Subject: spring-loaded finger orthosis for stroke patients

Hello,

I run the hand clinic of a rehabilitation hospital. Many of our patients can still close the right hand after a stroke, but can't open it. We need a spring-loaded orthosis, worn on the hand, that opens the four fingers after each grasp. The thumb must stay free, and the palm open enough to hold a cup. We would take about ten a year.

Please start with one hand size: 84 mm wide, with knuckles 22 mm apart and about 10 mm under the skin. The first and middle finger bones measure 37 and 21 mm (index), 43 and 24, 39 and 23, 33 and 19.

The hand must reach a loose fist, 50 degrees at the knuckles and 75 at the middle joints, and come back straight. The fingers are mildly stiff: each knuckle resists with about 40 N mm when straight and 75 N mm in that fist. I want to trim the opening force for each patient with hand tools. A recovering finger can push straight with 0.5 N m at the knuckle, perhaps all four at once. The device must stand that and never let a knuckle go past straight.

Expect 75,000 closings over two years. Patients put it on with the other hand. It should weigh under 450 g, be no wider than 150 mm, so that it clears a wheelchair's armrest, and stand no more than 50 mm above the back of the hand, to go under a table edge. Many patients have little feeling, so nothing hard or thin may press on bare skin.

We can pay about 600 euros each for materials and bought-in work. I know that yours is a university workshop with one technician, and that ten a year won't pay for moulds or dies.

Kind regards

**Design reasoning**

The palm has to stay open, so only a strap and the fingertip cuffs pass round the palm side. The wearer's own grip winds the springs, and they give the work back. Two load cases matter. In use, each knuckle needs more than 40 N mm when straight and 75 in the fist. In abuse, four fingers push straight with 0.5 N m each against whatever stops them.

**Where the knuckle hinge can go**

A hinge on the knuckle's own axis would be kindest to the finger, but only the index and little fingers have a free side. The knuckles are 22 mm apart, with flesh between them. So I put one common axis above the row, 15.5 mm above the knuckles and 10 mm ahead of them. The price is sliding: between straight and 65 degrees a finger moves about 20 mm along its plate. I therefore pad the finger plates, but tie each finger only at its tip.

One M4 screw runs through four finger plates and the three lugs of a dorsal plate. The lugs are 5 mm wide and the plates 16.5 mm beside them, which leaves 0.25 mm between plate and lug. The screw forms its thread in the 3.4 mm bore of the middle lug and passes freely through the outer two, so nothing clamps the plates.

A heel behind each pivot lands on a ledge and stops the knuckle at straight. It bears at 5.1 mm radius, so 0.5 N m gives 500 / 5.1 = 98 N on each ledge. I back the ledges with a beam 9 mm thick and round their roots. I estimate 24 MPa there and 30 MPa at the bore of an outer lug, against about 45 for sintered PA12.

**Lifting the knuckles within 150 mm**

One torsion spring per finger would put two coils on each side. Even in 1.2 mm wire, which suits half the moment, a coil takes about 9 mm, so the width would grow from 136 to some 146 mm, close to the limit. The inner finger's leg would also have to pass through the outer finger's plate, which ties the two together anyway. Instead one spring lifts two fingers, and a 1.5 mm cross pin ties the pair together. That also halves the number of large springs to wind. The cost is that index and middle bend together at the knuckle, as do ring and little.

The spring is 1.5 mm wire of 301 on a mean diameter of 14 mm, with seven turns: 190,000 × 1.5⁴ / (64 × 14 × 7.07) = 152 N mm per radian, or 2.7 per degree. Its front leg turns in the outer finger plate, 20.5 mm from the pivot, kept in by a collar. An anchor lever holds the rear leg. With the leg geometry I estimate 47 N mm per finger when straight, 70 at 30 degrees and 95 at 65. The wire then sees about 1,330 MPa at 90 degrees. Wire of 1.2 mm under the same moment would see almost twice that.

The lever's tail carries an M3 screw 13 mm from the leg. One turn moves the leg 0.5 / 13 rad, or 2.2 degrees. That is the therapist's trim, reached from under the plate, beside the hand pad.

**Opening the two outer joints**

Hinged shells along each finger would need pivots beside the middle joints. Finger plates 18.5 mm wide on a 22 mm pitch leave gaps of 3.5 mm, too little for two fingers' hinges. So one sprung wire link per finger spans both joints, from the finger plate's tip to a fingertip plate held by a hook-and-loop cuff. Each is 1.2 mm wire with four or five turns. The legs run beside the finger plates, and no coil stands over a neighbouring finger.

The link alone is wrong. In the fist the index link's pull passes 5.7 mm to the palm side of the middle joint, so its 6 N would close that joint with 34 N mm. A lift spring in the finger plate's tip therefore turns the link's upper leg upward. It has 11 turns of 0.9 mm wire on 6.1 mm, about 0.5 N mm per degree. Wound 130 degrees in the fist it gives 65 N mm. A brass hub passes this to the leg by an M2 screw on a ground flat, backed by retaining compound.

**Lines and a flat tensioner**

Nylon lines of 0.4 mm over the backs of the fingers help at the start and seat the fingertip plates. They pay out by more than 40 mm. Upright springs would need that travel above a plate whose top is already 10 mm off the skin, which uses up the 50 mm before the springs have any length. So I lay two coil springs flat and let a slider run 40 mm along the hand. Each spring serves two lines, made from one length looped through a wire bow, so they share the pull.

Each coil spring gives 0.07 N/mm. At the front stop it is stretched from 20 to 60.5 mm: 2.8 N. Its end turns cone in to hooks 3.5 mm outside. Bending there is about 700 MPa, where hooks of the coil's full 5.5 mm would see 1,150 and tire sooner.

The slider's foot is 30 mm long with 0.1 mm of play a side, so an uneven pull skews it by less than 0.4 degrees. Sintered nylon doesn't hold that fit, so base, rail frame and slider are milled in 6061. The base weighs about 120 g; in steel it would be some 340 g and break the mass limit. 

**Making ten a year**

The dorsal plate combines a vault, an arched wrist tongue, side arms, lugs and ledges. Milling it would take many set-ups, and a mould is out of reach. The price aim settles it: dorsal, finger and fingertip plates are sintered in PA12, with their small cross holes drilled to size in jigs. The block parts come from bar, with corners that suit ordinary cutters. Springs are wound and bent from three wire sizes, apart from the fine coil springs. Hubs are turned, levers sawn from square bar, and linings cut from closed-cell foam. Screws, inserts, dowels, collars, ferrules and crimps are bought. There is no wiring.

**Putting it together**

Inserts and linings go into the dorsal plate, then base, dowels, rail frame, slider, front stop, links and coil springs. Each finger is built aside. The fingers are pinned in pairs, each pair is set astride an outer lug, and the pivot is screwed through and capped with a dome nut. Levers, collars and knuckle springs follow, then finger pads, strap and strap pad. The lines come last and are crimped to length on the wearer. To change a finger spring, I undo the hub's screw, twist the leg free of the retaining compound and cut the ferrule on the lower leg. On the middle and little fingers the pinned neighbour blocks the upper leg's way out, so there the pivot has to come out first.

**What the brief gets**

- Fist of 50 and 75 degrees: met. Index and middle reach 65 and 85, ring and little 55 and 90, with 3 mm of slider travel left. A much tighter fist would stretch the lines.
- Knuckle torque of 40 and 75 N mm: to be tested; I estimate 47 and about 85. A much stiffer hand will stay partly bent.
- Fingers back to straight: to be tested. The middle finger's middle joint is weakest, with an estimated 8 N mm in the fist, which friction could take. That finger needs a stronger lift spring, to be sized once the clinic has measured how stiff its middle joint is. The knuckle's torque must then be checked again, as opening the knuckle of a bent finger winds that spring further. The lines go slack in the last fifth of the opening, and the lift springs finish it. Nothing stops their lift at straight, so a lax middle joint must be watched. Before any patient wears the orthosis, it needs a stop that holds this joint at straight, whatever the knuckle's angle.
- 0.5 N m on all fingers, no knuckle past straight: to be proof-loaded; with the knuckle springs' 47 N mm added, the stresses above rise by a tenth and stay under 45 MPa. But the fingers also lift the plate by their pads, 34.5 mm ahead of the knuckles, with 4 × 500 / 34.5 = 58 N. As the plate then tips about the wrist pad, the strap must take some 90 N, half on each side, and its hook-and-loop ends hold 50 N, which leaves hardly any reserve. They need a longer lap, and the pressure on the palm must be worked out before release. The foam gives too, so the ledges may have to stop the plates short of straight.
- 75,000 closings: to be tested. The little finger's lift spring has the longest stroke and the least reserve. The slider runs bare on aluminium, which galls, so it and its guides need hard anodising.
- Trim with hand tools: met at the knuckles only, 2.2 degrees a turn, for two fingers together. Missed at the middle joints, where the hubs need a way to set the lift springs.
- Hand 84 mm wide: met, with 88 mm between the side arms and 2 mm of foam on each.
- Thumb free, palm open: to be tested; a strap 12 mm wide crosses the palm on a foam pad 14 mm wide and 3 mm thick, and the thumb must clear a side arm and its 12.5 mm boss beside the index knuckle.
- Width: met, 136 mm of 150. Height: met, 43 mm of 50, over the index coil when it stands up on a straight finger.
- Mass: not shown yet, to be weighed; I estimate 400 g of 450, and the padding and stops still to come have to fit in the 50 g left.
- Putting on with one hand: to be tested; strap and cuffs close with hook-and-loop.
- Nothing hard or thin on bare skin: missed. The palm strap takes up to 30 N from the closing hand and is only 1 mm thick, so it lies on 3 mm of foam that stands 1 mm past each of its edges, and 2 mm of foam lines the side arms. But the four lines touch the backs of the middle joints in the fist. Insensitive skin needs tape or padding there. I must build that padding in before the orthosis goes to the clinic, and work out the slider's travel again, as the lines pay out further over it. At the middle joints it must not jam when a straightening finger slips back under its plate and its line into the guide tube. The model still lacks this padding, the stop at the middle joints and the stronger lift spring for the middle finger. Foam must also go inside the cuffs, which are only 1 mm thick, under the front beam and along the wrist tongue's edges.
- 600 euros: not costed; I still have to price the parts and bought-in work. Printing without tools, bar stock and paired knuckle springs serve it.

design.py (build123d, millimetres) builds the pieces and their assembly, and ends with product, the parts list, where each made piece names the folder of its shop programs. Its other words: bodies: what moves as one, the first standing still; joins: how the copies of a body hold; joints: a tree, each at 0 in the pose drawn; holds_by: the pair that keeps a setting, or hand, or load; stops: copies that meet at the end of a range; loops: pins that close a linkage; springs: their two ends; cables: drawn only; order: each copy with the way it comes from, and how far; show: about six seconds of the product at work; stands: false if it is held, hung or bolted down; mounted: what a wall, door or bench holds; in_place: wound, tied or threaded where it sits; yearly: how many are made in a year; spec: the ratings, loads, sizes and flows of such a product; drives: what moves each axis. Part 1 of 2:

FILE: design.py
"""Spring-loaded orthosis for the four fingers of a right hand.

x runs toward the wrist, y toward the little finger, z out of the back of the hand.
Closing the hand winds the knuckle springs and the lift springs, spreads the finger springs and, through four lines,
draws the slider forward against two coil springs. Together they open the hand again.
"""
import cmath
import math
from collections import namedtuple

from build123d import *


WORN_Z = 88  # the dorsal plate's top above the lowest spring

# Dorsal plate: origin on its top, under the middle of the block's front face
PLATE_FRONT, PLATE_W, PLATE_T = -2.7, 100, 11.5
PLATE_EDGE_R = 3
STEP_X, WING_X, WING_T = 92, 103, 6.5
VAULT_R, VAULT_T = 220, 7  # hollow for the back of the hand
BEAM_X, BEAM_T = 2, 9  # the vault leaves a beam along the front edge, which backs the ledges
TONGUE_R, TONGUE_RISE = 34, 10.5
TONGUE_T = 3
TONGUE_X, TONGUE_WAIST_X, TONGUE_END_X = 91, 116, 156
TONGUE_W, TONGUE_END_W, TONGUE_CORNER_R = 57, 31, 5
ARM_X, ARM_W, ARM_T, ARM_DROP, ARM_EDGE_R = 6.5, 12.5, 6, 30, 2
BOSS_D, BOSS_L, BOSS_EDGE_R, BOSS_BLEND_R = 12, 12.5, 1.5, 2
SEAT_H, SEAT_INSET = 1.3, 1  # the block's seat
TUNNEL_H, TUNNEL_RAMP = 3.5, 8  # under the block; the strap is drawn through with its hook-and-loop end, 3 thick at most
PEG_D, PEG_H, PEG_X, PEG_Y, PEG_HOLE_D = 3.8, 4, 55, 12, 4.2  # locate the block
PEGS = [(PEG_X, side * PEG_Y) for side in (-1, 1)]
INSERT_D, INSERT_L, INSERT_HOLE_L = 4, 5, 6
ANCHOR_X, ANCHOR_Z = 43, -7.5  # hole for a knuckle spring's rear leg
ANCHOR_L = 16

# Anchor lever: origin on that leg. It holds the leg against turning, and the screw in its tail, which bears on the roof of
# a pocket, trims the knuckle spring's preload. All set screws sit in thread locker.
LEVER_Y, LEVER_W, LEVER_L, LEVER_NOSE, LEVER_BORE, LEVER_PLAY = 43.5, 6, 19, 3, 1.6, 0.3
LEVER_SCREW_L, ADJUST_X, ADJUST_L, ADJUST_GAP = 3, 13, 8, 2.5  # M3
FLAT_DEPTH, FLAT_L = 0.2, 3.4  # ground on a spring's leg for the set screw of a lever or hub

# A collar on the front leg of a knuckle spring lets it turn in its hole, but not come out
COLLAR_D, COLLAR_BORE, COLLAR_L, COLLAR_PLAY = 6, 1.6, 3, 0.4
SET_D, SET_PITCH, SET_L = 2, 0.4, 2  # the screw of a collar or hub

# Knuckle hinge. With 0.5 N m on every finger at its stop a ledge takes 98 N, about 24 MPa at its root,
# and an outer lug 215 N, about 30 MPa at its bore.
PIVOT_X, PIVOT_Z, PIVOT_D, PIVOT_BORE = -7.5, -4, 4, 4.2
PIVOT_L, PIVOT_PITCH = 94, 0.7  # it is screwed through the middle lug and stands still; the dome nut caps its end
FINGER_PITCH, LUG_W, LUG_R, LUG_EDGE_R, LUG_PLAY = 22, 5, 4.75, 0.8, 0.25
LUG_YS, LUG_ROOT_X = (-FINGER_PITCH, 0, FINGER_PITCH), 1.5
STUB_X, STUB_Y, STUB_H, STUB_R = -5.2, -44.5, 7, 2  # at the front corner, behind the pivot's bare thread
GRIP_BORE = 3.4  # the screw forms its own thread in the middle lug, which locks it as a nylon nut would
RIB_DEPTH, RIB_ANGLE, RIB_R = 11, 28, 3  # under the outer lugs, between the wearer's knuckles
KNUCKLE_RANGE = 90
LEDGE_X, LEDGE_W, LEDGE_DROP = 3, 11, BEAM_T + PIVOT_Z  # its top stops the straight finger, its underside the bent one
HEEL_R, HEEL_ANGLE, HEEL_LAND = 6, -18, 12  # heel and ledge meet on this radius of the pivot, outside the knuckle's round
SCOOP_R = HEEL_R + 0.6  # the heel swings in a scoop of the front edge, whose root is rounded up to the heel
WASHER_D, WASHER_BORE, WASHER_T = 9, 4.3, 0.8
NUT_AF, NUT_HEX_H, NUT_H, NUT_DOME_D, NUT_THREAD_L = 7, 3.2, 8, 6.6, 4.8
NUT_GRIP = 4.2  # the nut sits in thread locker

# Finger plate: origin on the pivot, the tip toward -x
FINGER_L, FINGER_W, FINGER_TOP, FINGER_SKIRT = 35.5, 18.5, 4, 6.5
KNUCKLE_R, KNUCKLE_W = 4.25, FINGER_PITCH - LUG_W - 2 * LUG_PLAY
TAPER_XS, TAPER_R = (-15, -9), 12  # here the plate narrows to go between the lugs
NOTCH_W, NOTCH_R = LEDGE_W + 0.6, 3.2  # the notch's ends meet the ledge, and its sides guide the plate
CHIN_X, CHIN_Z, SKIRT_X = -7, -4.5, -17  # the chin clears the dorsal plate when the finger is bent
FINGER_TIP_R, FINGER_EDGE_R, LEAD_IN = 3.5, 1.5, 0.3
LEG_Z = -1.5
CROSS_X, CROSS_HOLE_D = -20.5, 1.7  # takes a knuckle spring's front leg and the cross pin
CROSS_COLLAR_Y = 5.5  # that leg's collar lies in a window of the outer plate, open below
PIN_D, PIN_HEAD_D, PIN_HEAD_H = 1.5, 2.8, 1
PIN_L, PIN_HEAD_Y = 30, 1.6  # the cross pin is bonded in the outer plate of a pair and carries the inner one
TIP_X, TIP_HOLE_D = -32.5, 1.4  # a finger spring's upper leg turns in it
TUBE_D, TUBE_BORE, TUBE_L, TUBE_X, TUBE_Z, TUBE_PLAY = 4, 2, 22.5, -9.5, 4.9, 0.1

# Lift spring and its hub, on that leg in a pocket that is open at the plate's tip. It raises the leg, and so the fingertip, with
# 0.5 N mm a degree. It stays wound from the hook grip to the straight finger, the little finger's too.
POCKET_W, POCKET_PLAY, POCKET_BACK = 15.3, 0.25, 2  # below the hub's flange the pocket is open this far back, for the key
HUB_D, HUB_T, ARBOR_D, ARBOR_ROOT_R, HUB_BORE, HUB_SCREW_L = 7.8, 3, 4.3, 0.4, 1.3, 3
HUB_Y, HUB_L = POCKET_W / 2 - POCKET_PLAY, POCKET_W - 2 * POCKET_PLAY  # the flange's outer face
LIFT_WIRE, LIFT_COIL_R, LIFT_PITCH, LIFT_TURNS, LIFT_BEND_R = 0.9, 3.05, 0.92, 11, 1.6
LIFT_Y, LIFT_TAIL, LIFT_LEAD, LIFT_HOLE_D = -6.9, 7, 45, 1.1  # the tail presses on a slot's roof; the other end leads into the flange
LIFT_WOUND_UP = 130  # degrees from free, as drawn

# Fingertip plate and cuff: origin on the hole in which the spring's lower leg turns, the tip toward -x
NAIL_W, NAIL_L, NAIL_TOP, NAIL_T, NAIL_EDGE_R = 17, 17, -4, 3, 1
NOSE_L, NOSE_TOP, NOSE_HOLE_D = 4.6, 2.3, 1.6
FERRULE_D, FERRULE_L, NOSE_SLOT_W = 3, 3, 3.8  # crimped on that leg in the nose's slot, so that it can't come out
# Spring and line seat a cupped, foam-lined lip on the finger's end: 0.5 N while the hand is open, 10 N only while the wearer holds a fist
TOE_W, TOE_T, TOE_H, TOE_R, TOE_CUP_R, TOE_EDGE_R = 14, 2, 12, 3, 4.5, 0.8
TIP_PAD_W, TIP_PAD_T = 12, 1.5
LINE_D, LINE_BORE, LINE_Z = 0.4, 1.2, NAIL_TOP - NAIL_T / 2  # the bore keeps the line on the finger's crest
CUFF_X, CUFF_L, CUFF_T, CUFF_H, CUFF_R = -2.5, 14, 1, 17.5, 8
CUFF_LAP = 15  # hook-and-loop tape: one end is bonded on the plate's back, the other closes on it at any girth
CRIMP_D, CRIMP_BORE, CRIMP_L = 2.2, 0.8, 4

# Spring block: origin under the middle of the base's front face
BLOCK_L, BLOCK_W, BASE_H, RAIL_T, POST_H, POST_L, POST_R = 90, 48, 12.7, 3, 11, 10, 6
RAIL_TOP = BASE_H + RAIL_T
BLOCK_H = RAIL_TOP + POST_H
SLOT_W, RAIL_NOSE_R = 8, 1
SLOT_CORNER_R = 2
CHANNEL_W, CHANNEL_H = 32, 4
CHANNEL_TAIL_W, CHANNEL_CORNER_R, RELIEF_W = 14, 3.5, 5
SLIDER_X, SLIDER_L = 3, 12
FOOT_L = 30  # the channel's walls guide the long foot, so that a one-sided pull can't cock the slider
SLIDER_TRAVEL = 40  # takes up the lines from the fist to nearly straight fingers; the lift springs do the rest
CHANNEL_L = FOOT_L + SLIDER_TRAVEL
SLIDE_PLAY, LOOSE_PLAY = 0.1, 0.2  # a side: where the slider runs, and where it only passes
HOLE_COUNT, HOLE_PITCH, HOLE_D, HOLE_Z, POST_HOLE_D = 6, 7, 3, 21.5, 2.8
SPRING_Y = 1.5 * HOLE_PITCH
M3, M3_PITCH, M3_CLEAR, M3_SINK_D, M3_TAP_L = 3, 0.5, 3.4, 6.3, 10.5
RAIL_SCREW_X, RAIL_SCREW_Y, RAIL_SCREW_L = 63.5, 20, 10
POST_SCREW_X, POST_CBORE_D = BLOCK_L - POST_L / 2, 7
POST_CBORE_H, POST_SCREW_L = 7, 16
MOUNT_XS, MOUNT_Y, MOUNT_CBORE_D, MOUNT_SEAT_Z, MOUNT_SCREW_L = (8, 78), 12, 6, 5.3, 10
DOWEL_D, DOWEL_L, DOWEL_Y = 3, 8, 18
DOWEL_PRESS_D, DOWEL_SLIP_D, DOWEL_HOLE_L = 2.98, 3.03, 5
STOP_Y, STOP_Z, STOP_D, STOP_PITCH, STOP_SCREW_L = 18.5, 6.2, 5, 0.8, 12
STOP_HOLE_L = 12  # this screw and those of the rail frame sit in thread locker
SLEEVE_D, SLEEVE_BORE, SLEEVE_L = 10, 5.3, 3
MOUNTS = [(x, side * MOUNT_Y) for x in MOUNT_XS for side in (-1, 1)]
RAIL_SCREWS = [(RAIL_SCREW_X, side * RAIL_SCREW_Y) for side in (-1, 1)]
DOWELS = [(POST_SCREW_X, side * DOWEL_Y) for side in (-1, 1)]

# Coil springs: 0.07 N/mm each, together 0.1 N at the rear stop and 5.7 N at the front one. The lines leave the slider ever more
# steeply. As drawn each pulls 3 to 4 N, and 1 N in the half-open hand; if one pair of fingers leads, its two lines pull twice that.
COIL_D, COIL_WIRE, COIL_TURNS, COIL_X, COIL_L = 5.5, 0.4, 24, 22, 57.5  # the turns run from hook to hook
COIL_FREE_L = 20
COIL_HOOK_D = 3.5  # outside: the end turns cone in to small hooks, which don't tire as hooks of the coil's size would
LINK_WIRE, LINK_R, LINK_EYE_ANGLE = 0.7, 1, 310
LINK_BOW = 1.2  # the front link stands this far off the slider's face, and the line runs through behind it
CLAW_X, CLAW_L, CLAW_HOLE_D, CLAW_HOLE_L = 2.5, 1.5, 1, 2  # its end is hooked into the slider's top
LINK_TAIL = 4  # the rear link's end lies behind the post
LINK_EYE_GAP = LINK_R - (LINK_WIRE + COIL_WIRE) / 2  # from an eye's centre to the hook in it

# Palm strap: it takes up to 30 N from the closing hand. Its hook-and-loop ends lap 44 mm round the far edge and hold 50 N.
STRAP_X, STRAP_W, STRAP_T, STRAP_FLARE = 22, 12, 1, 12
STRAP_DROP, STRAP_R, STRAP_PLAY = 35, 12, 0.5
UNDER_END_DROP, OVER_END_Y, LAP_GAP = 20, 25, 0.1

# Foam linings: radius of the seat, angle, length, thickness
HAND_PAD = (VAULT_R, 21, 86, 3)
WRIST_PAD = (TONGUE_R - TONGUE_T, 60, 46, 3)
WRIST_PAD_X = 100
FINGER_PAD_L, FINGER_PAD_W, FINGER_PAD_T = 15, 15, 1.5  # flat
ARM_PAD_L, ARM_PAD_T, ARM_PAD_R = 24, 2, 6  # as wide as the side arm, so that it covers the rounded edges too
STRAP_PAD_W, STRAP_PAD_T, STRAP_PAD_RISE = 14, 3, 15  # with the knuckle fully bent, the little finger's cuff passes 0.9 from it

# Knuckle springs, in the dorsal plate's frame on the thumb side; the far one is of the other hand, with y reversed
KNUCKLE_WIRE, KNUCKLE_COIL_R, KNUCKLE_PITCH, KNUCKLE_TURNS, KNUCKLE_BEND_R = 1.5, 7, 1.65, 7, 4
REAR_CORNER_Y = -60
LEG_END_Y = -32
# One spring lifts a pair of fingers: their angle, the y of the front leg's corner and of the coil's first turn,
# then the front leg's kink, the coil's centre and the rear leg's kink (x, z)
PAIRS = {
    "thumb side": (65, -56.5, -58, (-9.5, 3), (7.5, 4), (24, 12)),
    "little side": (55, -49, -53, (-15, -1), (8, 3), (23.5, 8)),
}
# The front leg turns in its hole; the anchor lever holds the rear one with up to 0.3 N m, so the coil can't flick down.
# A finger gets 47 N mm when straight, 70 at 30 degrees, 95 at 65 and 115 at 90, where the wire bears 1330 MPa.
KNUCKLE_WOUND_UP = {"thumb side": 105, "little side": 95}  # degrees from free in the coil, as drawn
REAR_KINK_BENT = 30  # the rear leg is made this much straighter than it sits

# The wearer, for whom the springs are wound. The hinge lies above the knuckles, so a finger that straightens from the
# fist also slides 20 mm back under its plate; its bones keep their lengths. Places are x + z j
WEARER_KNUCKLE = complex(10, -15.5)  # the knuckles' axis, from the pivot
WEARER_NAIL = complex(-8, 13.5)  # the fingertip plate's hole, from the end joint of a straight finger
WEARER_R = 8.5  # from the middle joint's axis to the skin
HOOK = (0, 100, 70)  # knuckle, middle and end joint in the grip that turns the upper legs furthest

# Finger springs, in the finger plate's frame. Each is a link from the lift spring's hub to the fingertip plate: the fist spreads it
# (6 N), and over the straight finger it folds, with its coil standing up. With lift spring and line it opens the middle joint
# all the way: 8 to 50 N mm in the fist, 70 to 90 half open, 10 to 35 when straight.
FINGER_WIRE, FINGER_COIL_R, FINGER_COIL_PITCH, FINGER_BEND_R = 1.2, 7, 1.4, 2.8  # one fine wire for all four
LEG_Y = -11.5  # the legs run in the gap beside the plate
OUTER_CORNER_Y = -15.5  # the index spring's lower corner; the other three stay in the gap
FINGER_PRELOAD = 6  # degrees that the coil is still spread over a straight finger
NAIL_ANGLE = 175  # of the fingertips to the back of the hand
# pair; the wearer's first and middle phalanx, and the angle of the middle joint as drawn; the upper leg's kinks and
# the centre of the coil's first turn (x, y, z), whole turns; the lower leg's kink (x, z). No coil stands over a neighbouring finger.
Finger = namedtuple("Finger", "pair bones bent upper coil turns lower")
FINGERS = {
    "index": Finger("thumb side", (37, 21), 85, [], (-64.5, LEG_Y, -17), 4, (-68, -34)),
    "middle": Finger("thumb side", (43, 24), 85, [(-53, LEG_Y, -8.5), (-68, -5, -17.5)], (-70, -5, -25.5), 4, (-73, -41)),
    "ring": Finger("little side", (39, 23), 90, [(-47, LEG_Y, -8.5), (-63, -5, -18)], (-63, -5, -26), 4, (-63, -43)),
    "little": Finger("little side", (33, 19), 90, [(-39, LEG_Y, -1.5), (-47, -3.5, -4)], (-56, -3.5, -17), 5, (-57, -36)),
}

ON_FLOOR = (Align.CENTER, Align.CENTER, Align.MIN)
HANGING = (Align.CENTER, Align.CENTER, Align.MAX)
FROM_FRONT = (Align.MIN, Align.CENTER)


def finger_y(finger):
    return (list(FINGERS).index(finger) - 1.5) * FINGER_PITCH


def knuckle_angle(finger):
    return PAIRS[FINGERS[finger].pair][0]


def hinged(angle, y=0):
    """A finger plate's place on the dorsal plate, bent by angle."""
    return Location((PIVOT_X, y, PIVOT_Z), (0, -angle, 0))


def polar(radius, angle):
    return cmath.rect(radius, math.radians(angle))


def xz(place):
    return place.real, place.imag


def fist(finger):
    """The angles of the wearer's knuckle, middle joint and end joint, as drawn."""
    knuckle, middle = knuckle_angle(finger), FINGERS[finger].bent
    return knuckle, middle, NAIL_ANGLE - knuckle - middle


def wearer(finger, angles):
    """The wearer's middle joint and the fingertip plate's hole at these angles, in the finger plate's frame."""
    (first, second), (knuckle, middle, end) = FINGERS[finger].bones, angles
    joint = WEARER_KNUCKLE * polar(1, -knuckle) - first
    return joint, joint - polar(second, middle) + WEARER_NAIL * polar(1, middle + end)


def nail_place(finger):
    """The fingertip plate's place on its finger plate."""
    x, z = xz(wearer(finger, fist(finger))[1])
    return Location((x, 0, z), (0, knuckle_angle(finger) - NAIL_ANGLE, 0))


def link_turns(finger, angles=(0, 0, 0)):
    """The degrees by which upper leg, lower leg and fingertip plate turn, each on the one before, from the fist to these angles."""
    f = FINGERS[finger]
    hole, coil = complex(TIP_X, LEG_Z), complex(f.coil[0], f.coil[2])
    upper, lower, span = coil - hole, wearer(finger, fist(finger))[1] - coil, wearer(finger, angles)[1] - hole
    lift = math.acos((abs(upper) ** 2 + abs(span) ** 2 - abs(lower) ** 2) / (2 * abs(upper) * abs(span)))
    raised = cmath.rect(abs(upper), cmath.phase(span) - lift)
    first, second = (round(math.degrees(cmath.phase(turn))) for turn in (raised / upper, (span - raised) / lower))
    return first, second - first, sum(angles[1:]) - sum(fist(finger)[1:]) - second


def spread(finger):
    """The degrees by which a finger spring's coil is opened from free, as drawn."""
    return link_turns(finger)[1] + FINGER_PRELOAD


def point(place, x, y, z):
    return (place * Location((x, y, z))).position


def make_dorsal_plate():
    crown = TONGUE_RISE - TONGUE_R
    with BuildPart() as arch:
        with BuildSketch(Plane.YZ.offset(TONGUE_X)):
            with Locations((0, crown)):
                Circle(TONGUE_R)
        extrude(amount=TONGUE_END_X - TONGUE_X)
        with BuildSketch() as plan:
            half = [(TONGUE_X, TONGUE_W / 2), (TONGUE_WAIST_X, TONGUE_W / 2), (TONGUE_END_X, TONGUE_END_W / 2)]
            Polygon(*[(x, -y) for x, y in half], *half[::-1], align=None)
            fillet(plan.vertices().filter_by_position(Axis.X, TONGUE_WAIST_X, TONGUE_END_X), TONGUE_CORNER_R)
        extrude(amount=-crown, both=True, mode=Mode.INTERSECT)
    tongue_top = arch.faces().sort_by(Axis.Z)[-1]

    with BuildPart() as plate:
        # slab with stepped rear corners
        with BuildSketch(Plane.XZ):
            Polygon((PLATE_FRONT, 0), (PLATE_FRONT, -PLATE_T), (STEP_X, -PLATE_T), (STEP_X, -WING_T),
                    (WING_X, -WING_T), (WING_X, 0), align=None)
        extrude(amount=PLATE_W / 2, both=True)
        fillet([*plate.edges().filter_by(Axis.X).group_by(Axis.Z)[-1], *plate.faces().sort_by(Axis.X)[0].edges()], PLATE_EDGE_R)
        # vault, flattened under the front beam
        for start, end, depth in ((PLATE_FRONT, BEAM_X, BEAM_T), (BEAM_X, STEP_X, 0)):
            with BuildSketch(Plane.YZ.offset(start)):
                with Locations((0, -VAULT_T - VAULT_R)):
                    Circle(VAULT_R)
                with Locations((0, -depth)):
                    Rectangle(PLATE_W, PLATE_T, align=(Align.CENTER, Align.MAX), mode=Mode.INTERSECT)
            extrude(amount=end - start, mode=Mode.SUBTRACT)
        # wrist tongue, closed at the front by a wall
        with BuildSketch(Plane.YZ.offset(TONGUE_X)):
            with Locations((0, crown)):
                Circle(TONGUE_R - TONGUE_T / 2)
            split(bisect_by=Plane.XZ, keep=Keep.BOTTOM)
        extrude(amount=TONGUE_T)
        thicken(tongue_top, amount=-TONGUE_T)
        with BuildSketch(Plane.YZ.offset(TONGUE_X + TONGUE_T)):
            with Locations((0, crown)):
                Circle(TONGUE_R - TONGUE_T)
        extrude(amount=WING_X - TONGUE_X, mode=Mode.SUBTRACT)
        # side arms with their bosses
        with BuildPart(mode=Mode.PRIVATE) as arm:
            with BuildSketch(Plane.XZ.offset(PLATE_W / 2 - ARM_T)):
                with Locations((ARM_X, -ARM_DROP / 2)):
                    SlotCenterToCenter(ARM_DROP, ARM_W, rotation=90)
            extrude(amount=ARM_T)
            fillet(arm.faces().filter_by(Axis.Y).edges(), ARM_EDGE_R)
            split(bisect_by=Plane.XY.offset(-VAULT_T), keep=Keep.BOTTOM)
            with BuildSketch(Plane.XZ.offset((PLATE_W - ARM_T) / 2)):
                with Locations((ARM_X, -ARM_DROP)):
                    Circle(BOSS_D / 2)
            extrude(amount=BOSS_L + ARM_T / 2)
            fillet(arm.edges(Select.NEW), BOSS_BLEND_R)
            fillet(arm.faces().sort_by(Axis.Y)[0].edges(), BOSS_EDGE_R)
            mirror(about=Plane.XZ)
        add(arm.part)
        # hinge lugs; the outer two have a rib
        for y in LUG_YS:
            with BuildPart(mode=Mode.PRIVATE) as lug:
                with BuildSketch(Plane.XZ.offset(y)) as outline:
                    rim = Vector(PIVOT_X, PIVOT_Z) + Vector(0, -LUG_R).rotate(Axis.Z, -RIB_ANGLE if y else 0)
                    with BuildLine():
                        eye = ThreePointArc(rim, (PIVOT_X - LUG_R, PIVOT_Z), (PIVOT_X, PIVOT_Z + LUG_R))
                        rib = [(PLATE_FRONT, -RIB_DEPTH)] if y else []
                        Polyline(eye @ 1, (LUG_ROOT_X, 0), (LUG_ROOT_X, -VAULT_T), *rib, eye @ 0)
                    make_face()
                    if y:
                        fillet(outline.vertices().sort_by(Axis.Y)[0], RIB_R)
                extrude(amount=LUG_W / 2, both=True)
                fillet(lug.faces().filter_by(Axis.Y).edges(), LUG_EDGE_R)
            add(lug.part)
        with BuildPart(mode=Mode.PRIVATE) as stub:
            with BuildSketch(Plane.XZ.offset(-STUB_Y)):
                with Locations((STUB_X, 0)):
                    RectangleRounded(LUG_ROOT_X - STUB_X + STUB_R, STUB_H, STUB_R, align=(Align.MIN, Align.MAX))
            extrude(amount=LUG_W / 2, both=True)
            fillet(stub.faces().filter_by(Axis.Y).edges(), LUG_EDGE_R)
        add(stub.part)
        for y in LUG_YS:
            with Locations(Plane((PIVOT_X, y, PIVOT_Z), z_dir=(0, 1, 0))):
                Cylinder((PIVOT_BORE if y else GRIP_BORE) / 2, LUG_W, mode=Mode.SUBTRACT)
        # ledges that stop the finger plates, each under a scoop for the heel
        stations = [Plane.XZ.offset(finger_y(f)).shift_origin((PIVOT_X, -finger_y(f), PIVOT_Z)) for f in FINGERS]
        with BuildSketch(*stations):
            land = polar(KNUCKLE_R, HEEL_ANGLE)
            Polygon(xz(land), (LEDGE_X, land.imag - LEAD_IN), (LEDGE_X, -LEDGE_DROP), (-PIVOT_X, -LEDGE_DROP),
                    xz(polar(-PIVOT_X, HEEL_ANGLE)), align=None)
        extrude(amount=LEDGE_W / 2, both=True)
        with BuildSketch(*stations) as scoop:
            with BuildLine():
                rim = CenterArc((0, 0), SCOOP_R, HEEL_ANGLE, 90)
                Polyline(rim @ 1, (0, 0), rim @ 0)
            make_face()
            fillet(scoop.vertices().sort_by(Axis.Y)[0], SCOOP_R - HEEL_R)
        extrude(amount=NOTCH_W / 2, both=True, mode=Mode.SUBTRACT)
        # seat of the block, crossed by the strap's tunnel
        with BuildSketch():
            with Locations((BLOCK_L / 2, 0)):
                Rectangle(BLOCK_L - 2 * SEAT_INSET, BLOCK_W - 2 * SEAT_INSET)
        extrude(amount=SEAT_H)
        with BuildSketch(Plane.YZ.offset(STRAP_X)):
            mouth = BLOCK_W / 2 + SEAT_INSET
            half = [(mouth, SEAT_H - TUNNEL_H), (mouth + TUNNEL_RAMP, 0), (mouth + TUNNEL_RAMP, SEAT_H)]
            Polygon(*half, *[(-y, z) for y, z in half[::-1]], align=None)
        extrude(amount=STRAP_W / 2 + STRAP_PLAY, both=True, mode=Mode.SUBTRACT)
        with Locations(*PEGS):
            Cylinder(PEG_D / 2, PEG_H, align=ON_FLOOR)
        chamfer(plate.edges().filter_by_position(Axis.Z, PEG_H, PEG_H).filter_by_position(Axis.X, 0, BLOCK_L), 0.5)
        with Locations(*[(x, y, SEAT_H) for x, y in MOUNTS]):
            Cylinder(INSERT_D / 2, INSERT_HOLE_L, align=HANGING, mode=Mode.SUBTRACT)
        with Locations(*[Plane((ANCHOR_X, side * PLATE_W / 2, ANCHOR_Z), z_dir=(0, side, 0)) for side in (-1, 1)]):
            Cylinder(CROSS_HOLE_D / 2, ANCHOR_L + 1, align=HANGING, mode=Mode.SUBTRACT)
        # pockets for the anchor levers
        with BuildSketch(Plane.XY.offset(ANCHOR_Z + LEVER_W / 2 + ADJUST_GAP)):
            with Locations(*[(ANCHOR_X - LEVER_NOSE + LEVER_L / 2, side * LEVER_Y) for side in (-1, 1)]):
                RectangleRounded(LEVER_L + 6 * LEVER_PLAY, LEVER_W + 2 * LEVER_PLAY, LEVER_PLAY)
        extrude(amount=-PLATE_T, mode=Mode.SUBTRACT)
    return plate.part


def make_finger_plate():
    with BuildPart() as plate:
        with BuildSketch(Plane.XZ) as side:
            with BuildLine():
                crest = (KNUCKLE_R - FINGER_TOP, FINGER_TOP)
                back = Polyline((CHIN_X, CHIN_Z), (SKIRT_X, -FINGER_SKIRT), (-FINGER_L, -FINGER_SKIRT),
                                (-FINGER_L, FINGER_TOP), crest)
                knuckle = JernArc(crest, (1, 0), KNUCKLE_R, -178)
                Line(knuckle @ 1, back @ 0)
            make_face()
            fillet(side.vertices().group_by(Axis.X)[0], FINGER_TIP_R)
        extrude(amount=FINGER_W, both=True)
        with BuildSketch() as plan:
            half = [(-FINGER_L - 1, FINGER_W / 2), (TAPER_XS[0], FINGER_W / 2), (TAPER_XS[1], KNUCKLE_W / 2), (LUG_R, KNUCKLE_W / 2)]
            Polygon(*[(x, -y) for x, y in half], *half[::-1], align=None)
            fillet(plan.vertices().filter_by_position(Axis.X, *TAPER_XS), TAPER_R)
        extrude(amount=FINGER_SKIRT + 1, both=True, mode=Mode.INTERSECT)
        fillet(plate.edges().filter_by(Axis.Y, reverse=True).filter_by(Axis.Z, reverse=True), FINGER_EDGE_R)
        # heel, and under it the notch that passes over the dorsal plate's ledge
        with BuildSketch(Plane.XZ):
            with BuildLine():
                land = CenterArc((0, 0), HEEL_R, HEEL_ANGLE, HEEL_LAND)
                Polyline(land @ 1, xz(polar(FINGER_TOP, 45)), (0, 0), land @ 0)
            make_face()
        extrude(amount=LEDGE_W / 2, both=True)
        with BuildSketch(Plane.XZ):
            heel = polar(SCOOP_R, HEEL_ANGLE)
            Polygon((heel.real, -FINGER_SKIRT), xz(heel), (0, 0), (-LEDGE_DROP, heel.imag), (-LEDGE_DROP, -FINGER_SKIRT), align=None)
            Circle(NOTCH_R, mode=Mode.SUBTRACT)
        extrude(amount=NOTCH_W / 2, both=True, mode=Mode.SUBTRACT)
        # groove for the guide tube
        with BuildSketch(Plane.YZ.offset(TUBE_X + TUBE_PLAY)):
            with Locations((0, TUBE_Z)):
                Circle((TUBE_D + TUBE_PLAY) / 2)
        extrude(amount=-TUBE_L - 2 * TUBE_PLAY, mode=Mode.SUBTRACT)
        with Locations(Plane.XZ.offset(KNUCKLE_W / 2)):
            CounterSinkHole(PIVOT_BORE / 2, PIVOT_BORE / 2 + LEAD_IN, counter_sink_angle=90)
        for x, d in ((CROSS_X, CROSS_HOLE_D), (TIP_X, TIP_HOLE_D)):
            with Locations(Plane((x, -FINGER_W / 2, LEG_Z), z_dir=(0, -1, 0))):
                CounterSinkHole(d / 2, d / 2 + LEAD_IN, counter_sink_angle=90)
        # windows for a knuckle spring's collar
        with BuildSketch(Plane.XY.offset(LEG_Z + COLLAR_D / 2 + COLLAR_PLAY)):
            with Locations((CROSS_X, -CROSS_COLLAR_Y), (CROSS_X, CROSS_COLLAR_Y)):
                RectangleRounded(COLLAR_D + 2 * COLLAR_PLAY, COLLAR_L + 2 * COLLAR_PLAY, COLLAR_PLAY)
        extrude(amount=-PLATE_T, mode=Mode.SUBTRACT)
        # pocket for the lift spring, wider round the hub's flange, with a slot for the spring's tail
        far_cheek, roof = Plane.XZ.offset(-POCKET_W / 2), LIFT_COIL_R + LIFT_WIRE / 2
        for radius, width in ((roof + POCKET_PLAY, POCKET_W), (HUB_D / 2 + POCKET_PLAY, HUB_T + 2 * POCKET_PLAY)):
            with BuildSketch(far_cheek):
                with Locations((TIP_X - radius, LEG_Z)):
                    SlotCenterToCenter(2 * radius, 2 * radius)
            extrude(amount=width, mode=Mode.SUBTRACT)
        with BuildSketch(far_cheek):
            with Locations((TIP_X + POCKET_BACK, LEG_Z)):
                Rectangle(HUB_D, HUB_D, align=(Align.MAX, Align.MAX))
        extrude(amount=HUB_T + 2 * POCKET_PLAY, mode=Mode.SUBTRACT)
        with BuildSketch(Plane.XZ.offset(POCKET_W / 2)):
            with Locations((TIP_X, LEG_Z)):
                Rectangle(LIFT_TAIL + 2 * POCKET_PLAY, 2 * roof, align=FROM_FRONT)
        extrude(amount=-2 * (LIFT_Y + POCKET_W / 2), mode=Mode.SUBTRACT)
    return plate.part


def make_spring_hub():
    """Origin in the middle of the flange's outer face, the arbor toward -y; its screw comes from below."""
    with BuildPart() as hub:
        with BuildSketch(Plane.XZ):
            Circle(HUB_D / 2)
        extrude(amount=HUB_T)
        with BuildSketch(Plane.XZ):
            Circle(ARBOR_D / 2)
        extrude(amount=HUB_L)
        tip, root = hub.edges().filter_by(GeomType.CIRCLE).group_by(SortBy.RADIUS)[0].sort_by(Axis.Y)
        fillet(root, ARBOR_ROOT_R)
        chamfer(tip, LEAD_IN)
        with Locations(Plane((0, 0, 0), z_dir=(0, 1, 0))):
            Hole(HUB_BORE / 2)
        with Locations(Plane(lift_hole(), z_dir=(0, 1, 0))):
            Hole(LIFT_HOLE_D / 2, HUB_T + ARBOR_ROOT_R)
        with Locations((0, -HUB_T / 2, 0)):
            Cylinder(SET_D / 2, HUB_D, align=HANGING, mode=Mode.SUBTRACT)
    return hub.part


def make_anchor_lever():
    with BuildPart() as lever:
        with BuildSketch(Plane.YZ.offset(-LEVER_NOSE)):
            Rectangle(LEVER_W, LEVER_W)
        extrude(amount=LEVER_L)
        with Locations(Plane.XZ.offset(LEVER_W / 2)):
            CounterSinkHole(LEVER_BORE / 2, LEVER_BORE / 2 + LEAD_IN, counter_sink_angle=90)
        Cylinder(M3 / 2, LEVER_W, align=HANGING, mode=Mode.SUBTRACT)
        with Locations((ADJUST_X, 0, LEVER_W / 2)):
            Hole(M3 / 2)
    return lever.part


def make_fingertip_plate():
    underside = NAIL_TOP - NAIL_T
    with BuildPart() as plate:
        with BuildSketch(Plane.YZ.offset(NOSE_L / 2)):
            with Locations((0, NAIL_TOP - NAIL_T / 2)):
                RectangleRounded(NAIL_W, NAIL_T, NAIL_EDGE_R)
        extrude(amount=-NAIL_L - NOSE_L / 2)
        # nose, slotted for the leg's ferrule
        with BuildSketch(Plane.XZ) as nose:
            with Locations((0, NOSE_TOP)):
                Rectangle(NOSE_L, NOSE_TOP - NAIL_TOP + NAIL_T / 2, align=(Align.CENTER, Align.MAX))
            fillet(nose.vertices().group_by(Axis.Y)[-1], NAIL_EDGE_R)
        extrude(amount=NAIL_W / 2, both=True)
        with Locations((0, 0, NAIL_TOP)):
            Box(NOSE_L, NOSE_SLOT_W, NOSE_TOP - NAIL_TOP, align=ON_FLOOR, mode=Mode.SUBTRACT)
        # lip, cupped round the finger's end
        with BuildPart(mode=Mode.PRIVATE) as lip:
            with BuildSketch(Plane.YZ.offset(-NAIL_L)) as toe:
                with Locations((0, underside)):
                    Rectangle(TOE_W, TOE_H, align=(Align.CENTER, Align.MAX))
                fillet(toe.vertices().group_by(Axis.Y)[0], TOE_R)
            extrude(amount=TOE_T)
            fillet(lip.faces().filter_by(Axis.X).edges().filter_by(lambda edge: edge.center().Z < underside - 1), TOE_EDGE_R)
            with BuildSketch(Plane.XZ):
                with Locations((TOE_T - NAIL_L + TOE_CUP_R, underside - TOE_CUP_R)):
                    Rectangle(TOE_CUP_R, TOE_CUP_R, align=(Align.MAX, Align.MIN))
                    Circle(TOE_CUP_R, mode=Mode.SUBTRACT)
            extrude(amount=TIP_PAD_W / 2, both=True)
        add(lip.part)
        with Locations(Plane.XZ.offset(NAIL_W / 2)):
            CounterSinkHole(NOSE_HOLE_D / 2, NOSE_HOLE_D / 2 + LEAD_IN, counter_sink_angle=90)
        with Locations(Plane.YZ):
            with Locations((0, LINE_Z)):
                Hole(LINE_BORE / 2)
    return plate.part


def make_guide_tube():
    with BuildPart() as tube:
        with BuildSketch(Plane.YZ):
            Circle(TUBE_D / 2)
            Circle(TUBE_BORE / 2, mode=Mode.SUBTRACT)
        extrude(amount=-TUBE_L)
    return tube.part


def make_cross_pin():
    with BuildPart() as pin:
        Cylinder(PIN_HEAD_D / 2, PIN_HEAD_H, align=ON_FLOOR)
        Cylinder(PIN_D / 2, PIN_L, align=HANGING)
    return pin.part


def make_block_base():
    with BuildPart() as base:
        with BuildSketch():
            Rectangle(BLOCK_L, BLOCK_W, align=FROM_FRONT)
        extrude(amount=BASE_H)
        # channel for the slider's foot; its shoulders are the rear stop
        with BuildSketch(Plane.XY.offset(BASE_H)) as channel:
            Rectangle(BLOCK_L - POST_L, CHANNEL_TAIL_W, align=FROM_FRONT)
            fillet(channel.vertices().group_by(Axis.X)[-1], CHANNEL_CORNER_R)
            Rectangle(CHANNEL_L, CHANNEL_W, align=FROM_FRONT)
            with Locations(*[(CHANNEL_L, side * (CHANNEL_W - RELIEF_W) / 2) for side in (-1, 1)]):
                Circle(RELIEF_W / 2)
        extrude(amount=-CHANNEL_H, mode=Mode.SUBTRACT)
        with Locations(Plane.XY.offset(BASE_H)):
            with Locations(*MOUNTS):
                CounterBoreHole(M3_CLEAR / 2, MOUNT_CBORE_D / 2, BASE_H - MOUNT_SEAT_Z)
            with Locations(*PEGS):
                Hole(PEG_HOLE_D / 2)
            with Locations(*RAIL_SCREWS, (POST_SCREW_X, 0)):
                Hole(M3 / 2)
            with Locations(*DOWELS):
                Hole(DOWEL_PRESS_D / 2)
        with Locations(Plane((0, STOP_Y, STOP_Z), z_dir=(-1, 0, 0))):
            Cylinder(STOP_D / 2, STOP_HOLE_L, align=HANGING, mode=Mode.SUBTRACT)
    return base.part


def make_rail_frame():
    with BuildPart() as frame:
        with BuildSketch(Plane.XY.offset(BASE_H)):
            Rectangle(BLOCK_L, BLOCK_W, align=FROM_FRONT)
            with BuildSketch(mode=Mode.SUBTRACT) as slot:
                Rectangle(BLOCK_L - POST_L, SLOT_W, align=FROM_FRONT)
                fillet(slot.vertices().group_by(Axis.X)[-1], SLOT_CORNER_R)
        extrude(amount=RAIL_T)
        # the lines run over the rails' front edge
        fillet(frame.edges().filter_by(Axis.Y).group_by(Axis.X)[0].group_by(Axis.Z)[-1], RAIL_NOSE_R)
        with BuildSketch(Plane.XY.offset(RAIL_TOP)):
            with Locations((POST_SCREW_X, 0)):
                Rectangle(POST_L, BLOCK_W)
        extrude(amount=POST_H)
        fillet(frame.edges().filter_by(Axis.X).group_by(Axis.Z)[-1], POST_R)
        with Locations(*[(x, y, RAIL_TOP) for x, y in RAIL_SCREWS]):
            CounterSinkHole(M3_CLEAR / 2, M3_SINK_D / 2, counter_sink_angle=90)
        with Locations((POST_SCREW_X, 0, BLOCK_H)):
            CounterBoreHole(M3_CLEAR / 2, POST_CBORE_D / 2, POST_CBORE_H)
        with Locations(*[(x, y, BASE_H) for x, y in DOWELS]):
            Cylinder(DOWEL_SLIP_D / 2, DOWEL_HOLE_L, align=ON_FLOOR, mode=Mode.SUBTRACT)
        with Locations(Plane.YZ.offset(BLOCK_L)):
            with Locations((-SPRING_Y, HOLE_Z), (SPRING_Y, HOLE_Z)):
                Hole(POST_HOLE_D / 2)
    return frame.part


def make_slider():
    with BuildPart() as slider:
        with BuildSketch(Plane.YZ):
            with Locations((0, BASE_H - SLIDE_PLAY)):
                Rectangle(CHANNEL_W - 2 * SLIDE_PLAY, CHANNEL_H - SLIDE_PLAY - LOOSE_PLAY, align=(Align.CENTER, Align.MAX))
        extrude(amount=FOOT_L)
        # neck and head
        with BuildSketch(Plane.YZ) as section:
            for width, low, high in ((BLOCK_W, RAIL_TOP + SLIDE_PLAY, BLOCK_H),
                                     (SLOT_W - 2 * LOOSE_PLAY, BASE_H - SLIDE_PLAY, RAIL_TOP + SLIDE_PLAY)):
                with Locations((0, (low + high) / 2)):
                    Rectangle(width, high - low)
            fillet(section.vertices().group_by(Axis.Y)[-1], POST_R)
            with Locations((0, HOLE_Z)):
                with GridLocations(HOLE_PITCH, 0, HOLE_COUNT, 1):
                    Circle(HOLE_D / 2, mode=Mode.SUBTRACT)
        extrude(amount=SLIDER_L)
        with Locations(*[(CLAW_X, side * SPRING_Y, BLOCK_H) for side in (-1, 1)]):
            Hole(CLAW_HOLE_D / 2, CLAW_HOLE_L)
    return slider.part


def make_coil_spring():
    with BuildPart() as spring:
        with BuildSketch():
            Circle(COIL_D / 2)
            Circle(COIL_D / 2 - COIL_WIRE, mode=Mode.SUBTRACT)
        extrude(amount=COIL_L)
    return spring.part


def link_corners(end):
    """A spring link's corners from its end to its eye, whose centre is the origin; the shank runs along -x, under it."""
    if end == "front":
        face, top = SLIDER_X - COIL_X + LINK_EYE_GAP, BLOCK_H - HOLE_Z
        bow, claw = face - LINK_BOW - LINK_WIRE / 2, face + CLAW_X
        return [(claw, 0, top - CLAW_L), (claw, 0, top + LINK_R), (bow, 0, top + LINK_R), (bow, 0, -LINK_R), (0, 0, -LINK_R)]
    face = COIL_X + COIL_L + LINK_EYE_GAP - BLOCK_L - LINK_WIRE / 2
    return [(face, 0, -LINK_R - LINK_TAIL), (face, 0, -LINK_R), (0, 0, -LINK_R)]


def make_link(end):
    with BuildPart() as link:
        with BuildLine() as path:
            shank = FilletPolyline(*link_corners(end), radius=LINK_R)
            with BuildLine(Plane.XZ):
                CenterArc((0, 0), LINK_R, -90, LINK_EYE_ANGLE)
        with BuildSketch(Plane(shank @ 0, z_dir=shank % 0)):
            Circle(LINK_WIRE / 2)
        sweep(path=path.wire())
    return link.part


def make_front_link():
    return make_link("front")


def make_rear_link():
    return make_link("rear")


def wound(centre, first, second, radius, turns, sense):
    """Where a coil about y meets legs that come from first and go to second (x, z): its starting angle and
    the angle it is wound through, in degrees from +x toward +z. sense: 1 if it is wound that way, else -1."""
    def touch(far, way):
        dx, dz = far[0] - centre[0], far[1] - centre[1]
        return math.degrees(math.atan2(dz, dx) + way * math.acos(radius / math.hypot(dx, dz)))
    start, end = touch(first, sense), touch(second, -sense)
    return start, 360 * turns + (sense * (end - start)) % 360


def on_coil(centre, radius, angle, y):
    return Vector(centre[0] + radius * math.cos(math.radians(angle)), y, centre[1] + radius * math.sin(math.radians(angle)))


def knuckle_wire(pair):
    """A knuckle spring's front leg, coil and rear leg, as the corners of its centre line."""
    angle, corner_y, coil_y, kink, centre, rear_kink = PAIRS[pair]
    side = 1 if pair == "thumb side" else -1
    start, turned = wound(centre, kink, rear_kink, KNUCKLE_COIL_R, KNUCKLE_TURNS, -1)
    out_y = coil_y - KNUCKLE_PITCH * turned / 360
    front = [point(hinged(angle), CROSS_X, LEG_END_Y, LEG_Z), point(hinged(angle), CROSS_X, corner_y, LEG_Z),
             Vector(kink[0], coil_y, kink[1]), on_coil(centre, KNUCKLE_COIL_R, start, coil_y)]
    rear = [on_coil(centre, KNUCKLE_COIL_R, start - turned, out_y), Vector(rear_kink[0], out_y, rear_kink[1]),
            Vector(ANCHOR_X, REAR_CORNER_Y, ANCHOR_Z), Vector(ANCHOR_X, ANCHOR_L - PLATE_W / 2, ANCHOR_Z)]
    front, rear = ([Vector(p.X, side * p.Y, p.Z) for p in leg] for leg in (front, rear))
    return dict(d=KNUCKLE_WIRE, bend_r=KNUCKLE_BEND_R, first=front, second=rear, centre=centre, radius=KNUCKLE_COIL_R, turned=turned,
                flat=Vector(ANCHOR_X, -side * LEVER_Y, ANCHOR_Z - KNUCKLE_WIRE / 2 + FLAT_DEPTH))


def finger_wire(finger):
    """A finger spring's upper leg, coil and lower leg, as the corners of its centre line."""
    f = FINGERS[finger]
    centre, coil_y, (nail_x, nail_z) = (f.coil[0], f.coil[2]), f.coil[1], xz(wearer(finger, fist(finger))[1])
    upper = [Vector(TIP_X, FINGER_W / 2, LEG_Z), Vector(TIP_X, LEG_Y, LEG_Z), *[Vector(kink) for kink in f.upper]]
    start, turned = wound(centre, (upper[-1].X, upper[-1].Z), f.lower, FINGER_COIL_R, f.turns, 1)
    out_y = coil_y - FINGER_COIL_PITCH * turned / 360
    first = [*upper, on_coil(centre, FINGER_COIL_R, start, coil_y)]
    second = [on_coil(centre, FINGER_COIL_R, start + turned, out_y), Vector(f.lower[0], out_y, f.lower[1]),
              Vector(nail_x, max(out_y, OUTER_CORNER_Y), nail_z), Vector(nail_x, NAIL_W / 2 - NAIL_EDGE_R, nail_z)]
    return dict(d=FINGER_WIRE, bend_r=FINGER_BEND_R, first=first, second=second, centre=centre, radius=FINGER_COIL_R, turned=turned,
                flat=Vector(TIP_X, HUB_Y - HUB_T / 2, LEG_Z - FINGER_WIRE / 2 + FLAT_DEPTH))


def lift_wire():
    """A lift spring's tail, coil and end, about the upper leg. The end turns inward, then along the leg into the hub's flange."""
    turned, slope = 360 * LIFT_TURNS, LIFT_PITCH / (2 * math.pi * LIFT_COIL_R)
    second = [on_coil((0, 0), LIFT_COIL_R, 90 + turned, LIFT_Y + LIFT_PITCH * LIFT_TURNS)]
    setback = LIFT_BEND_R * math.tan(math.radians(LIFT_LEAD / 2)) + 0.1
    for length, lead in ((setback, 0), (setback + LIFT_BEND_R, LIFT_LEAD)):
        second.append(second[-1] + on_coil((0, 0), length, 180 + turned + lead, length * slope))
    second.append(Vector(second[-1].X, HUB_Y - POCKET_PLAY, second[-1].Z))
    first = [Vector(LIFT_TAIL, LIFT_Y, LIFT_COIL_R), Vector(0, LIFT_Y, LIFT_COIL_R)]
    return dict(d=LIFT_WIRE, bend_r=LIFT_BEND_R, first=first, second=second, centre=(0, 0), radius=LIFT_COIL_R, turned=turned)


def lift_hole():
    """Where that end passes through the flange's outer face."""
    end = lift_wire()["second"][-1]
    return Vector(end.X, 0, end.Z)


def make_torsion_spring(d, bend_r, first, second, centre, radius, turned, flat=None):
    foot = Vector(centre[0], first[-1].Y, centre[1])
    rise = second[0].Y - foot.Y
    plane = Plane(foot, x_dir=first[-1] - foot, z_dir=(0, rise, 0))
    left = plane.y_dir.dot(first[-1] - first[-2]) < 0
    coil = plane * Edge.make_helix(abs(rise) * 360 / turned, abs(rise), radius, lefthand=left)
    count = math.ceil(turned / 90)
    quarter_turns = [coil.trim(k / count, (k + 1) / count) for k in range(count)]
    with BuildPart() as spring:
        with BuildLine() as legs:
            for leg in (first, second):
                if len(leg) > 2:
                    FilletPolyline(*leg, radius=bend_r)
                else:
                    Line(*leg)
        with BuildSketch(Plane(first[0], z_dir=first[1] - first[0])):
            Circle(d / 2)
        sweep(path=Wire([*legs.edges(), *quarter_turns]), clean=False)
        if flat:
            with Locations(flat):
                Box(2 * d, FLAT_L, d, align=HANGING, mode=Mode.SUBTRACT)
    return spring.part


def make_lift_spring():
    return make_torsion_spring(**lift_wire())


def make_near_knuckle_spring():
    return make_torsion_spring(**knuckle_wire("thumb side"))


def make_far_knuckle_spring():
    return make_torsion_spring(**knuckle_wire("little side"))


def make_index_spring():
    return make_torsion_spring(**finger_wire("index"))


def make_middle_spring():
    return make_torsion_spring(**finger_wire("middle"))


def make_ring_spring():
    return make_torsion_spring(**finger_wire("ring"))


def make_little_spring():
    return make_torsion_spring(**finger_wire("little"))


def strap_band():
    """The strap's inside (y, z), counter-clockwise from the under end round the palm to the over end."""
    lean, lap = math.radians(STRAP_FLARE), STRAP_T + LAP_GAP

    def flank(z, out=0):
        return PLATE_W / 2 - PLATE_EDGE_R + (PLATE_EDGE_R + out) * math.tan(math.pi / 4 - lean / 2) + (out - z) * math.tan(lean)

    corners = [(flank(-UNDER_END_DROP), -UNDER_END_DROP), (flank(0), 0), (-flank(0), 0), (-flank(-STRAP_DROP), -STRAP_DROP),
               (flank(-STRAP_DROP, lap), -STRAP_DROP), (flank(lap, lap), lap), (OVER_END_Y, lap)]
    radii = (PLATE_EDGE_R, PLATE_EDGE_R, STRAP_R, STRAP_R, PLATE_EDGE_R + lap)
    return dict(corners=corners, radii=radii, thickness=STRAP_T, width=STRAP_W)


def strap_pad_band():
    """The strap pad's back, on the strap's inside across the palm and round both corners; the foam lies inward of it."""
    corners = [Vector(c) for c in strap_band()["corners"][2:6]]
    for end, corner in ((0, 1), (3, 2)):
        corners[end] = corners[corner] + (corners[end] - corners[corner]).normalized() * STRAP_PAD_RISE
    return dict(corners=corners, radii=(STRAP_R, STRAP_R), thickness=-STRAP_PAD_T, width=STRAP_PAD_W)


def cuff_band():
    """The cuff's inside (y, z), counter-clockwise from the bonded end round the finger to the loose end."""
    side, lap = NAIL_W / 2, CUFF_T + LAP_GAP
    corners = [(CUFF_LAP / 2 - LAP_GAP, 0), (-side, 0), (-side, -CUFF_H), (side, -CUFF_H), (side, lap), (-CUFF_LAP / 2, lap)]
    return dict(corners=corners, radii=(NAIL_EDGE_R, CUFF_R, CUFF_R, NAIL_EDGE_R), thickness=CUFF_T, width=CUFF_L)

def tip_pad_band():
    """The fingertip pad's skin side, along the plate's underside and down its lip."""
    top, end = NAIL_TOP - NAIL_T - TIP_PAD_T, TOE_T - NAIL_L + TIP_PAD_T
    corners = [(NOSE_L / 2, top), (end, top), (end, NAIL_TOP - NAIL_T - TOE_H + TOE_EDGE_R)]
    return dict(corners=corners, radii=(TOE_CUP_R - TIP_PAD_T,), thickness=TIP_PAD_T, width=TIP_PAD_W)


def make_band(corners, radii, thickness, width):
    corners = [Vector(c) for c in corners]
    normals = [(b - a).normalized().rotate(Axis.Z, -90) for a, b in zip(corners, corners[1:])]
    mitres = [(a + b) / (1 + a.dot(b)) for a, b in zip([normals[0], *normals], [*normals, normals[-1]])]
    with BuildPart() as band:
        with BuildSketch(Plane.YZ):
            with BuildLine():
                inside = FilletPolyline(*corners, radius=radii)
                outside = FilletPolyline(*[c + m * thickness for c, m in zip(corners, mitres)], radius=[r + thickness for r in radii])
                Line(inside @ 0, outside @ 0)
                Line(inside @ 1, outside @ 1)
            make_face()
        extrude(amount=width / 2, both=True)
    return band.part


def make_palm_strap():
    return make_band(**strap_band())


def make_strap_pad():
    return make_band(**strap_pad_band())


def make_cuff():
    return make_band(**cuff_band())


def make_fingertip_pad():
    return make_band(**tip_pad_band())


def make_pad(radius, angle, length, thickness):
    """A foam lining along x, under an arch whose crown is at the origin."""
    with BuildPart() as pad:
        with BuildSketch(Plane((0, 0, -radius), x_dir=(1, 0, 0), z_dir=(0, 0, 1)).rotated((90 - angle / 2, 0, 0))):
            with Locations((0, radius)):
                Rectangle(length, thickness, align=(Align.MIN, Align.MAX))
        revolve(axis=Axis((0, 0, -radius), (1, 0, 0)), revolution_arc=angle)
    return pad.part


def make_hand_pad():
    return make_pad(*HAND_PAD)


def make_wrist_pad():
    return make_pad(*WRIST_PAD)


def make_finger_pad():
    with BuildPart() as pad:
        with BuildSketch():
            Rectangle(FINGER_PAD_L, FINGER_PAD_W, align=FROM_FRONT)
        extrude(amount=FINGER_PAD_T)
    return pad.part


def make_arm_pad():
    """A side arm's lining: origin in its middle, the round end down."""
    with BuildPart() as pad:
        with BuildSketch(Plane.XZ) as outline:
            Rectangle(ARM_W, ARM_PAD_L)
            fillet(outline.vertices().group_by(Axis.Y)[0], ARM_PAD_R)
        extrude(amount=ARM_PAD_T / 2, both=True)
    return pad.part


def make_sleeve(outside, bore, length):
    with BuildPart() as sleeve:
        with BuildSketch():
            Circle(outside / 2)
            Circle(bore / 2, mode=Mode.SUBTRACT)
        extrude(amount=length)
    return sleeve.part


PAN_HEADS = {4: (8, 3.1), 5: (9.5, 3.7)}  # ISO 7045: diameter, height


def make_pan_screw(d, length, slotted=False):
    head_d, head_h = PAN_HEADS[d]
    with BuildPart() as screw:
        Cylinder(head_d / 2, head_h, align=ON_FLOOR)
        fillet(screw.edges().sort_by(Axis.Z)[-1], head_h / 2)
        Cylinder(d / 2, length, align=HANGING)
        chamfer(screw.edges().sort_by(Axis.Z)[0], d / 8)
        with BuildSketch(Plane.XY.offset(head_h)):
            Rectangle(head_d if slotted else d, d / 5)
            Rectangle(d / 5, d)
        extrude(amount=-head_h / 2, mode=Mode.SUBTRACT)
    return screw.part


def make_cap_screw(length):
    """ISO 4762 M3."""
    with BuildPart() as screw:
        Cylinder(2.75, M3, align=ON_FLOOR)
        Cylinder(M3 / 2, length, align=HANGING)
        with BuildSketch(Plane.XY.offset(M3)):
            RegularPolygon(1.25, 6, major_radius=False)
        extrude(amount=-1.6, mode=Mode.SUBTRACT)
    return screw.part


def make_rail_screw():
    """ISO 7047 M3."""
    head_r, head_h, crown = 2.75, 1.65, 0.7
    with BuildPart() as screw:
        with BuildSketch(Plane.XZ):
            with BuildLine():
                Polyline((0, crown), (0, -RAIL_SCREW_L), (M3 / 2, -RAIL_SCREW_L), (M3 / 2, -head_h),
                         (head_r, head_r - M3_SINK_D / 2), (head_r, 0))
                TangentArc((0, crown), (head_r, 0), tangent=(1, 0))
            make_face()
        revolve()
        with BuildSketch(Plane.XY.offset(crown)):
            Rectangle(M3, M3 / 5)
            Rectangle(M3 / 5, M3)
        extrude(amount=-head_h, mode=Mode.SUBTRACT)
    return screw.part


def make_dome_nut():
    """DIN 1587 M4."""
    with BuildPart() as nut:
        corner_r = NUT_AF / math.sqrt(3)
        Cylinder(corner_r + 0.1, NUT_HEX_H, align=ON_FLOOR)
        chamfer(nut.edges().filter_by(GeomType.CIRCLE), 0.7)
        with BuildSketch():
            RegularPolygon(corner_r, 6)
        extrude(amount=NUT_HEX_H, mode=Mode.INTERSECT)
        Cylinder(NUT_DOME_D / 2, NUT_H - NUT_DOME_D / 2, align=ON_FLOOR)
        with Locations((0, 0, NUT_H - NUT_DOME_D / 2)):
            Sphere(NUT_DOME_D / 2, arc_size1=0, align=ON_FLOOR)
        Cylinder(PIVOT_D / 2, NUT_THREAD_L, align=ON_FLOOR, mode=Mode.SUBTRACT)
    return nut.part


def make_leg_collar():
    with BuildPart() as collar:
        Cylinder(COLLAR_D / 2, COLLAR_L, rotation=(90, 0, 0))
        Cylinder(COLLAR_BORE / 2, COLLAR_L, rotation=(90, 0, 0), mode=Mode.SUBTRACT)
        with Locations((0, 0, -COLLAR_BORE / 4)):
            Cylinder(SET_D / 2, COLLAR_D / 2, align=HANGING, mode=Mode.SUBTRACT)
    return collar.part


SET_SCREWS = {2: (0.9, 0.8), 3: (1.5, 1.2)}  # ISO 4026: the socket's width and depth


def make_set_screw(d, length):
    key, depth = SET_SCREWS[d]
    with BuildPart() as screw:
        Cylinder(d / 2, length, align=HANGING)
        chamfer(screw.edges().sort_by(Axis.Z)[0], d / 8)
        with BuildSketch():
            RegularPolygon(key / 2, 6, major_radius=False)
        extrude(amount=-depth, mode=Mode.SUBTRACT)
    return screw.part


def make_insert():
    with BuildPart() as insert:
        Cylinder(INSERT_D / 2, INSERT_L, align=HANGING)
        Hole(M3 / 2)
    return insert.part


def make_dowel():
    with BuildPart() as dowel:
        Cylinder(DOWEL_D / 2, DOWEL_L, align=ON_FLOOR)
        chamfer(dowel.edges().filter_by(GeomType.CIRCLE), 0.3)
    return dowel.part


WORN = Location((0, 0, WORN_Z))
BLOCK = WORN * Location((0, 0, SEAT_H))
KNUCKLE = {f: WORN * hinged(knuckle_angle(f), finger_y(f)) for f in FINGERS}
NAIL = {f: KNUCKLE[f] * nail_place(f) for f in FINGERS}
AGAINST_X, ALONG_Y, AGAINST_Y = (0, -90, 0), (-90, 0, 0), (90, 0, 0)
ROW_END_Y = 2 * FINGER_PITCH - LUG_W / 2
PIVOT_HEAD_Y = ROW_END_Y + WASHER_T
SPRING_YS = (-SPRING_Y, SPRING_Y)
COLLARS = [KNUCKLE[f] * Location((CROSS_X, side * CROSS_COLLAR_Y, LEG_Z)) for f, side in (("index", -1), ("little", 1))]
LEVERS = [WORN * Location((ANCHOR_X, side * LEVER_Y, ANCHOR_Z)) for side in (-1, 1)]
ARM_PADS = [WORN * Location((ARM_X, side * (PLATE_W / 2 - ARM_T - ARM_PAD_T / 2), ARM_PAD_L / 2 - ARM_DROP - ARM_W / 2))
            for side in (-1, 1)]
LEG = {f: KNUCKLE[f] * Location((TIP_X, 0, LEG_Z)) for f in FINGERS}
TIP_UP = (180, 0, 0)

if __name__ == "__main__":
    finger_plate, fingertip_plate, guide_tube = make_finger_plate(), make_fingertip_plate(), make_guide_tube()
    finger_pad, cuff, crimp = make_finger_pad(), make_cuff(), make_sleeve(CRIMP_D, CRIMP_BORE, CRIMP_L)
    fingertip_pad, ferrule = make_fingertip_pad(), make_sleeve(FERRULE_D, FINGER_WIRE, FERRULE_L)
    arm_pad = make_arm_pad()
    lift_spring, spring_hub, hub_screw = make_lift_spring(), make_spring_hub(), make_set_screw(SET_D, HUB_SCREW_L)
    anchor_lever, lever_screw, preload_screw = make_anchor_lever(), make_set_screw(M3, LEVER_SCREW_L), make_set_screw(M3, ADJUST_L)
    coil_spring, front_link, rear_link = make_coil_spring(), make_front_link(), make_rear_link()
    cross_pin, leg_collar, set_screw = make_cross_pin(), make_leg_collar(), make_set_screw(SET_D, SET_L)
    insert, dowel, mount_screw, rail_screw = make_insert(), make_dowel(), make_cap_screw(MOUNT_SCREW_L), make_rail_screw()
    assembly = Compound(children=[
        WORN * make_dorsal_plate(),  # Dorsal plate-1
        WORN * Location((BEAM_X, 0, -VAULT_T)) * make_hand_pad(),  # Hand pad-1
        WORN * Location((WRIST_PAD_X, 0, TONGUE_RISE - TONGUE_T)) * make_wrist_pad(),  # Wrist pad-1
        *[place * arm_pad for place in ARM_PADS],  # Arm pad
        WORN * Location((STRAP_X, 0, 0)) * make_palm_strap(),  # Palm strap-1
        WORN * Location((STRAP_X, 0, 0)) * make_strap_pad(),  # Strap pad-1
        *[BLOCK * Location((x, y, 0)) * insert for x, y in MOUNTS],  # Insert
        BLOCK * make_block_base(),  # Block base-1
        *[BLOCK * Location((x, y, MOUNT_SEAT_Z)) * mount_screw for x, y in MOUNTS],  # Mount screw
        *[BLOCK * Location((x, y, BASE_H - DOWEL_L / 2)) * dowel for x, y in DOWELS],  # Dowel
        BLOCK * make_rail_frame(),  # Rail frame-1
        *[BLOCK * Location((x, y, RAIL_TOP)) * rail_screw for x, y in RAIL_SCREWS],  # Rail screw
        BLOCK * Location((POST_SCREW_X, 0, BLOCK_H - POST_CBORE_H)) * make_cap_screw(POST_SCREW_L),  # Post screw-1
        BLOCK * Location((SLIDER_X, 0, 0)) * make_slider(),  # Slider-1
        BLOCK * Location((0, STOP_Y, STOP_Z), AGAINST_X) * make_sleeve(SLEEVE_D, SLEEVE_BORE, SLEEVE_L),  # Stop sleeve-1
        BLOCK * Location((-SLEEVE_L, STOP_Y, STOP_Z), AGAINST_X) * make_pan_screw(STOP_D, STOP_SCREW_L, slotted=True),  # Stop screw-1
        *[BLOCK * Location((COIL_X - LINK_EYE_GAP, y, HOLE_Z)) * front_link for y in SPRING_YS],  # Front link
        *[BLOCK * Location((COIL_X + COIL_L + LINK_EYE_GAP, y, HOLE_Z), (0, 0, 180)) * rear_link for y in SPRING_YS],  # Rear link
        *[BLOCK * Location((COIL_X, y, HOLE_Z), (0, 90, 90)) * coil_spring for y in SPRING_YS],  # Coil spring
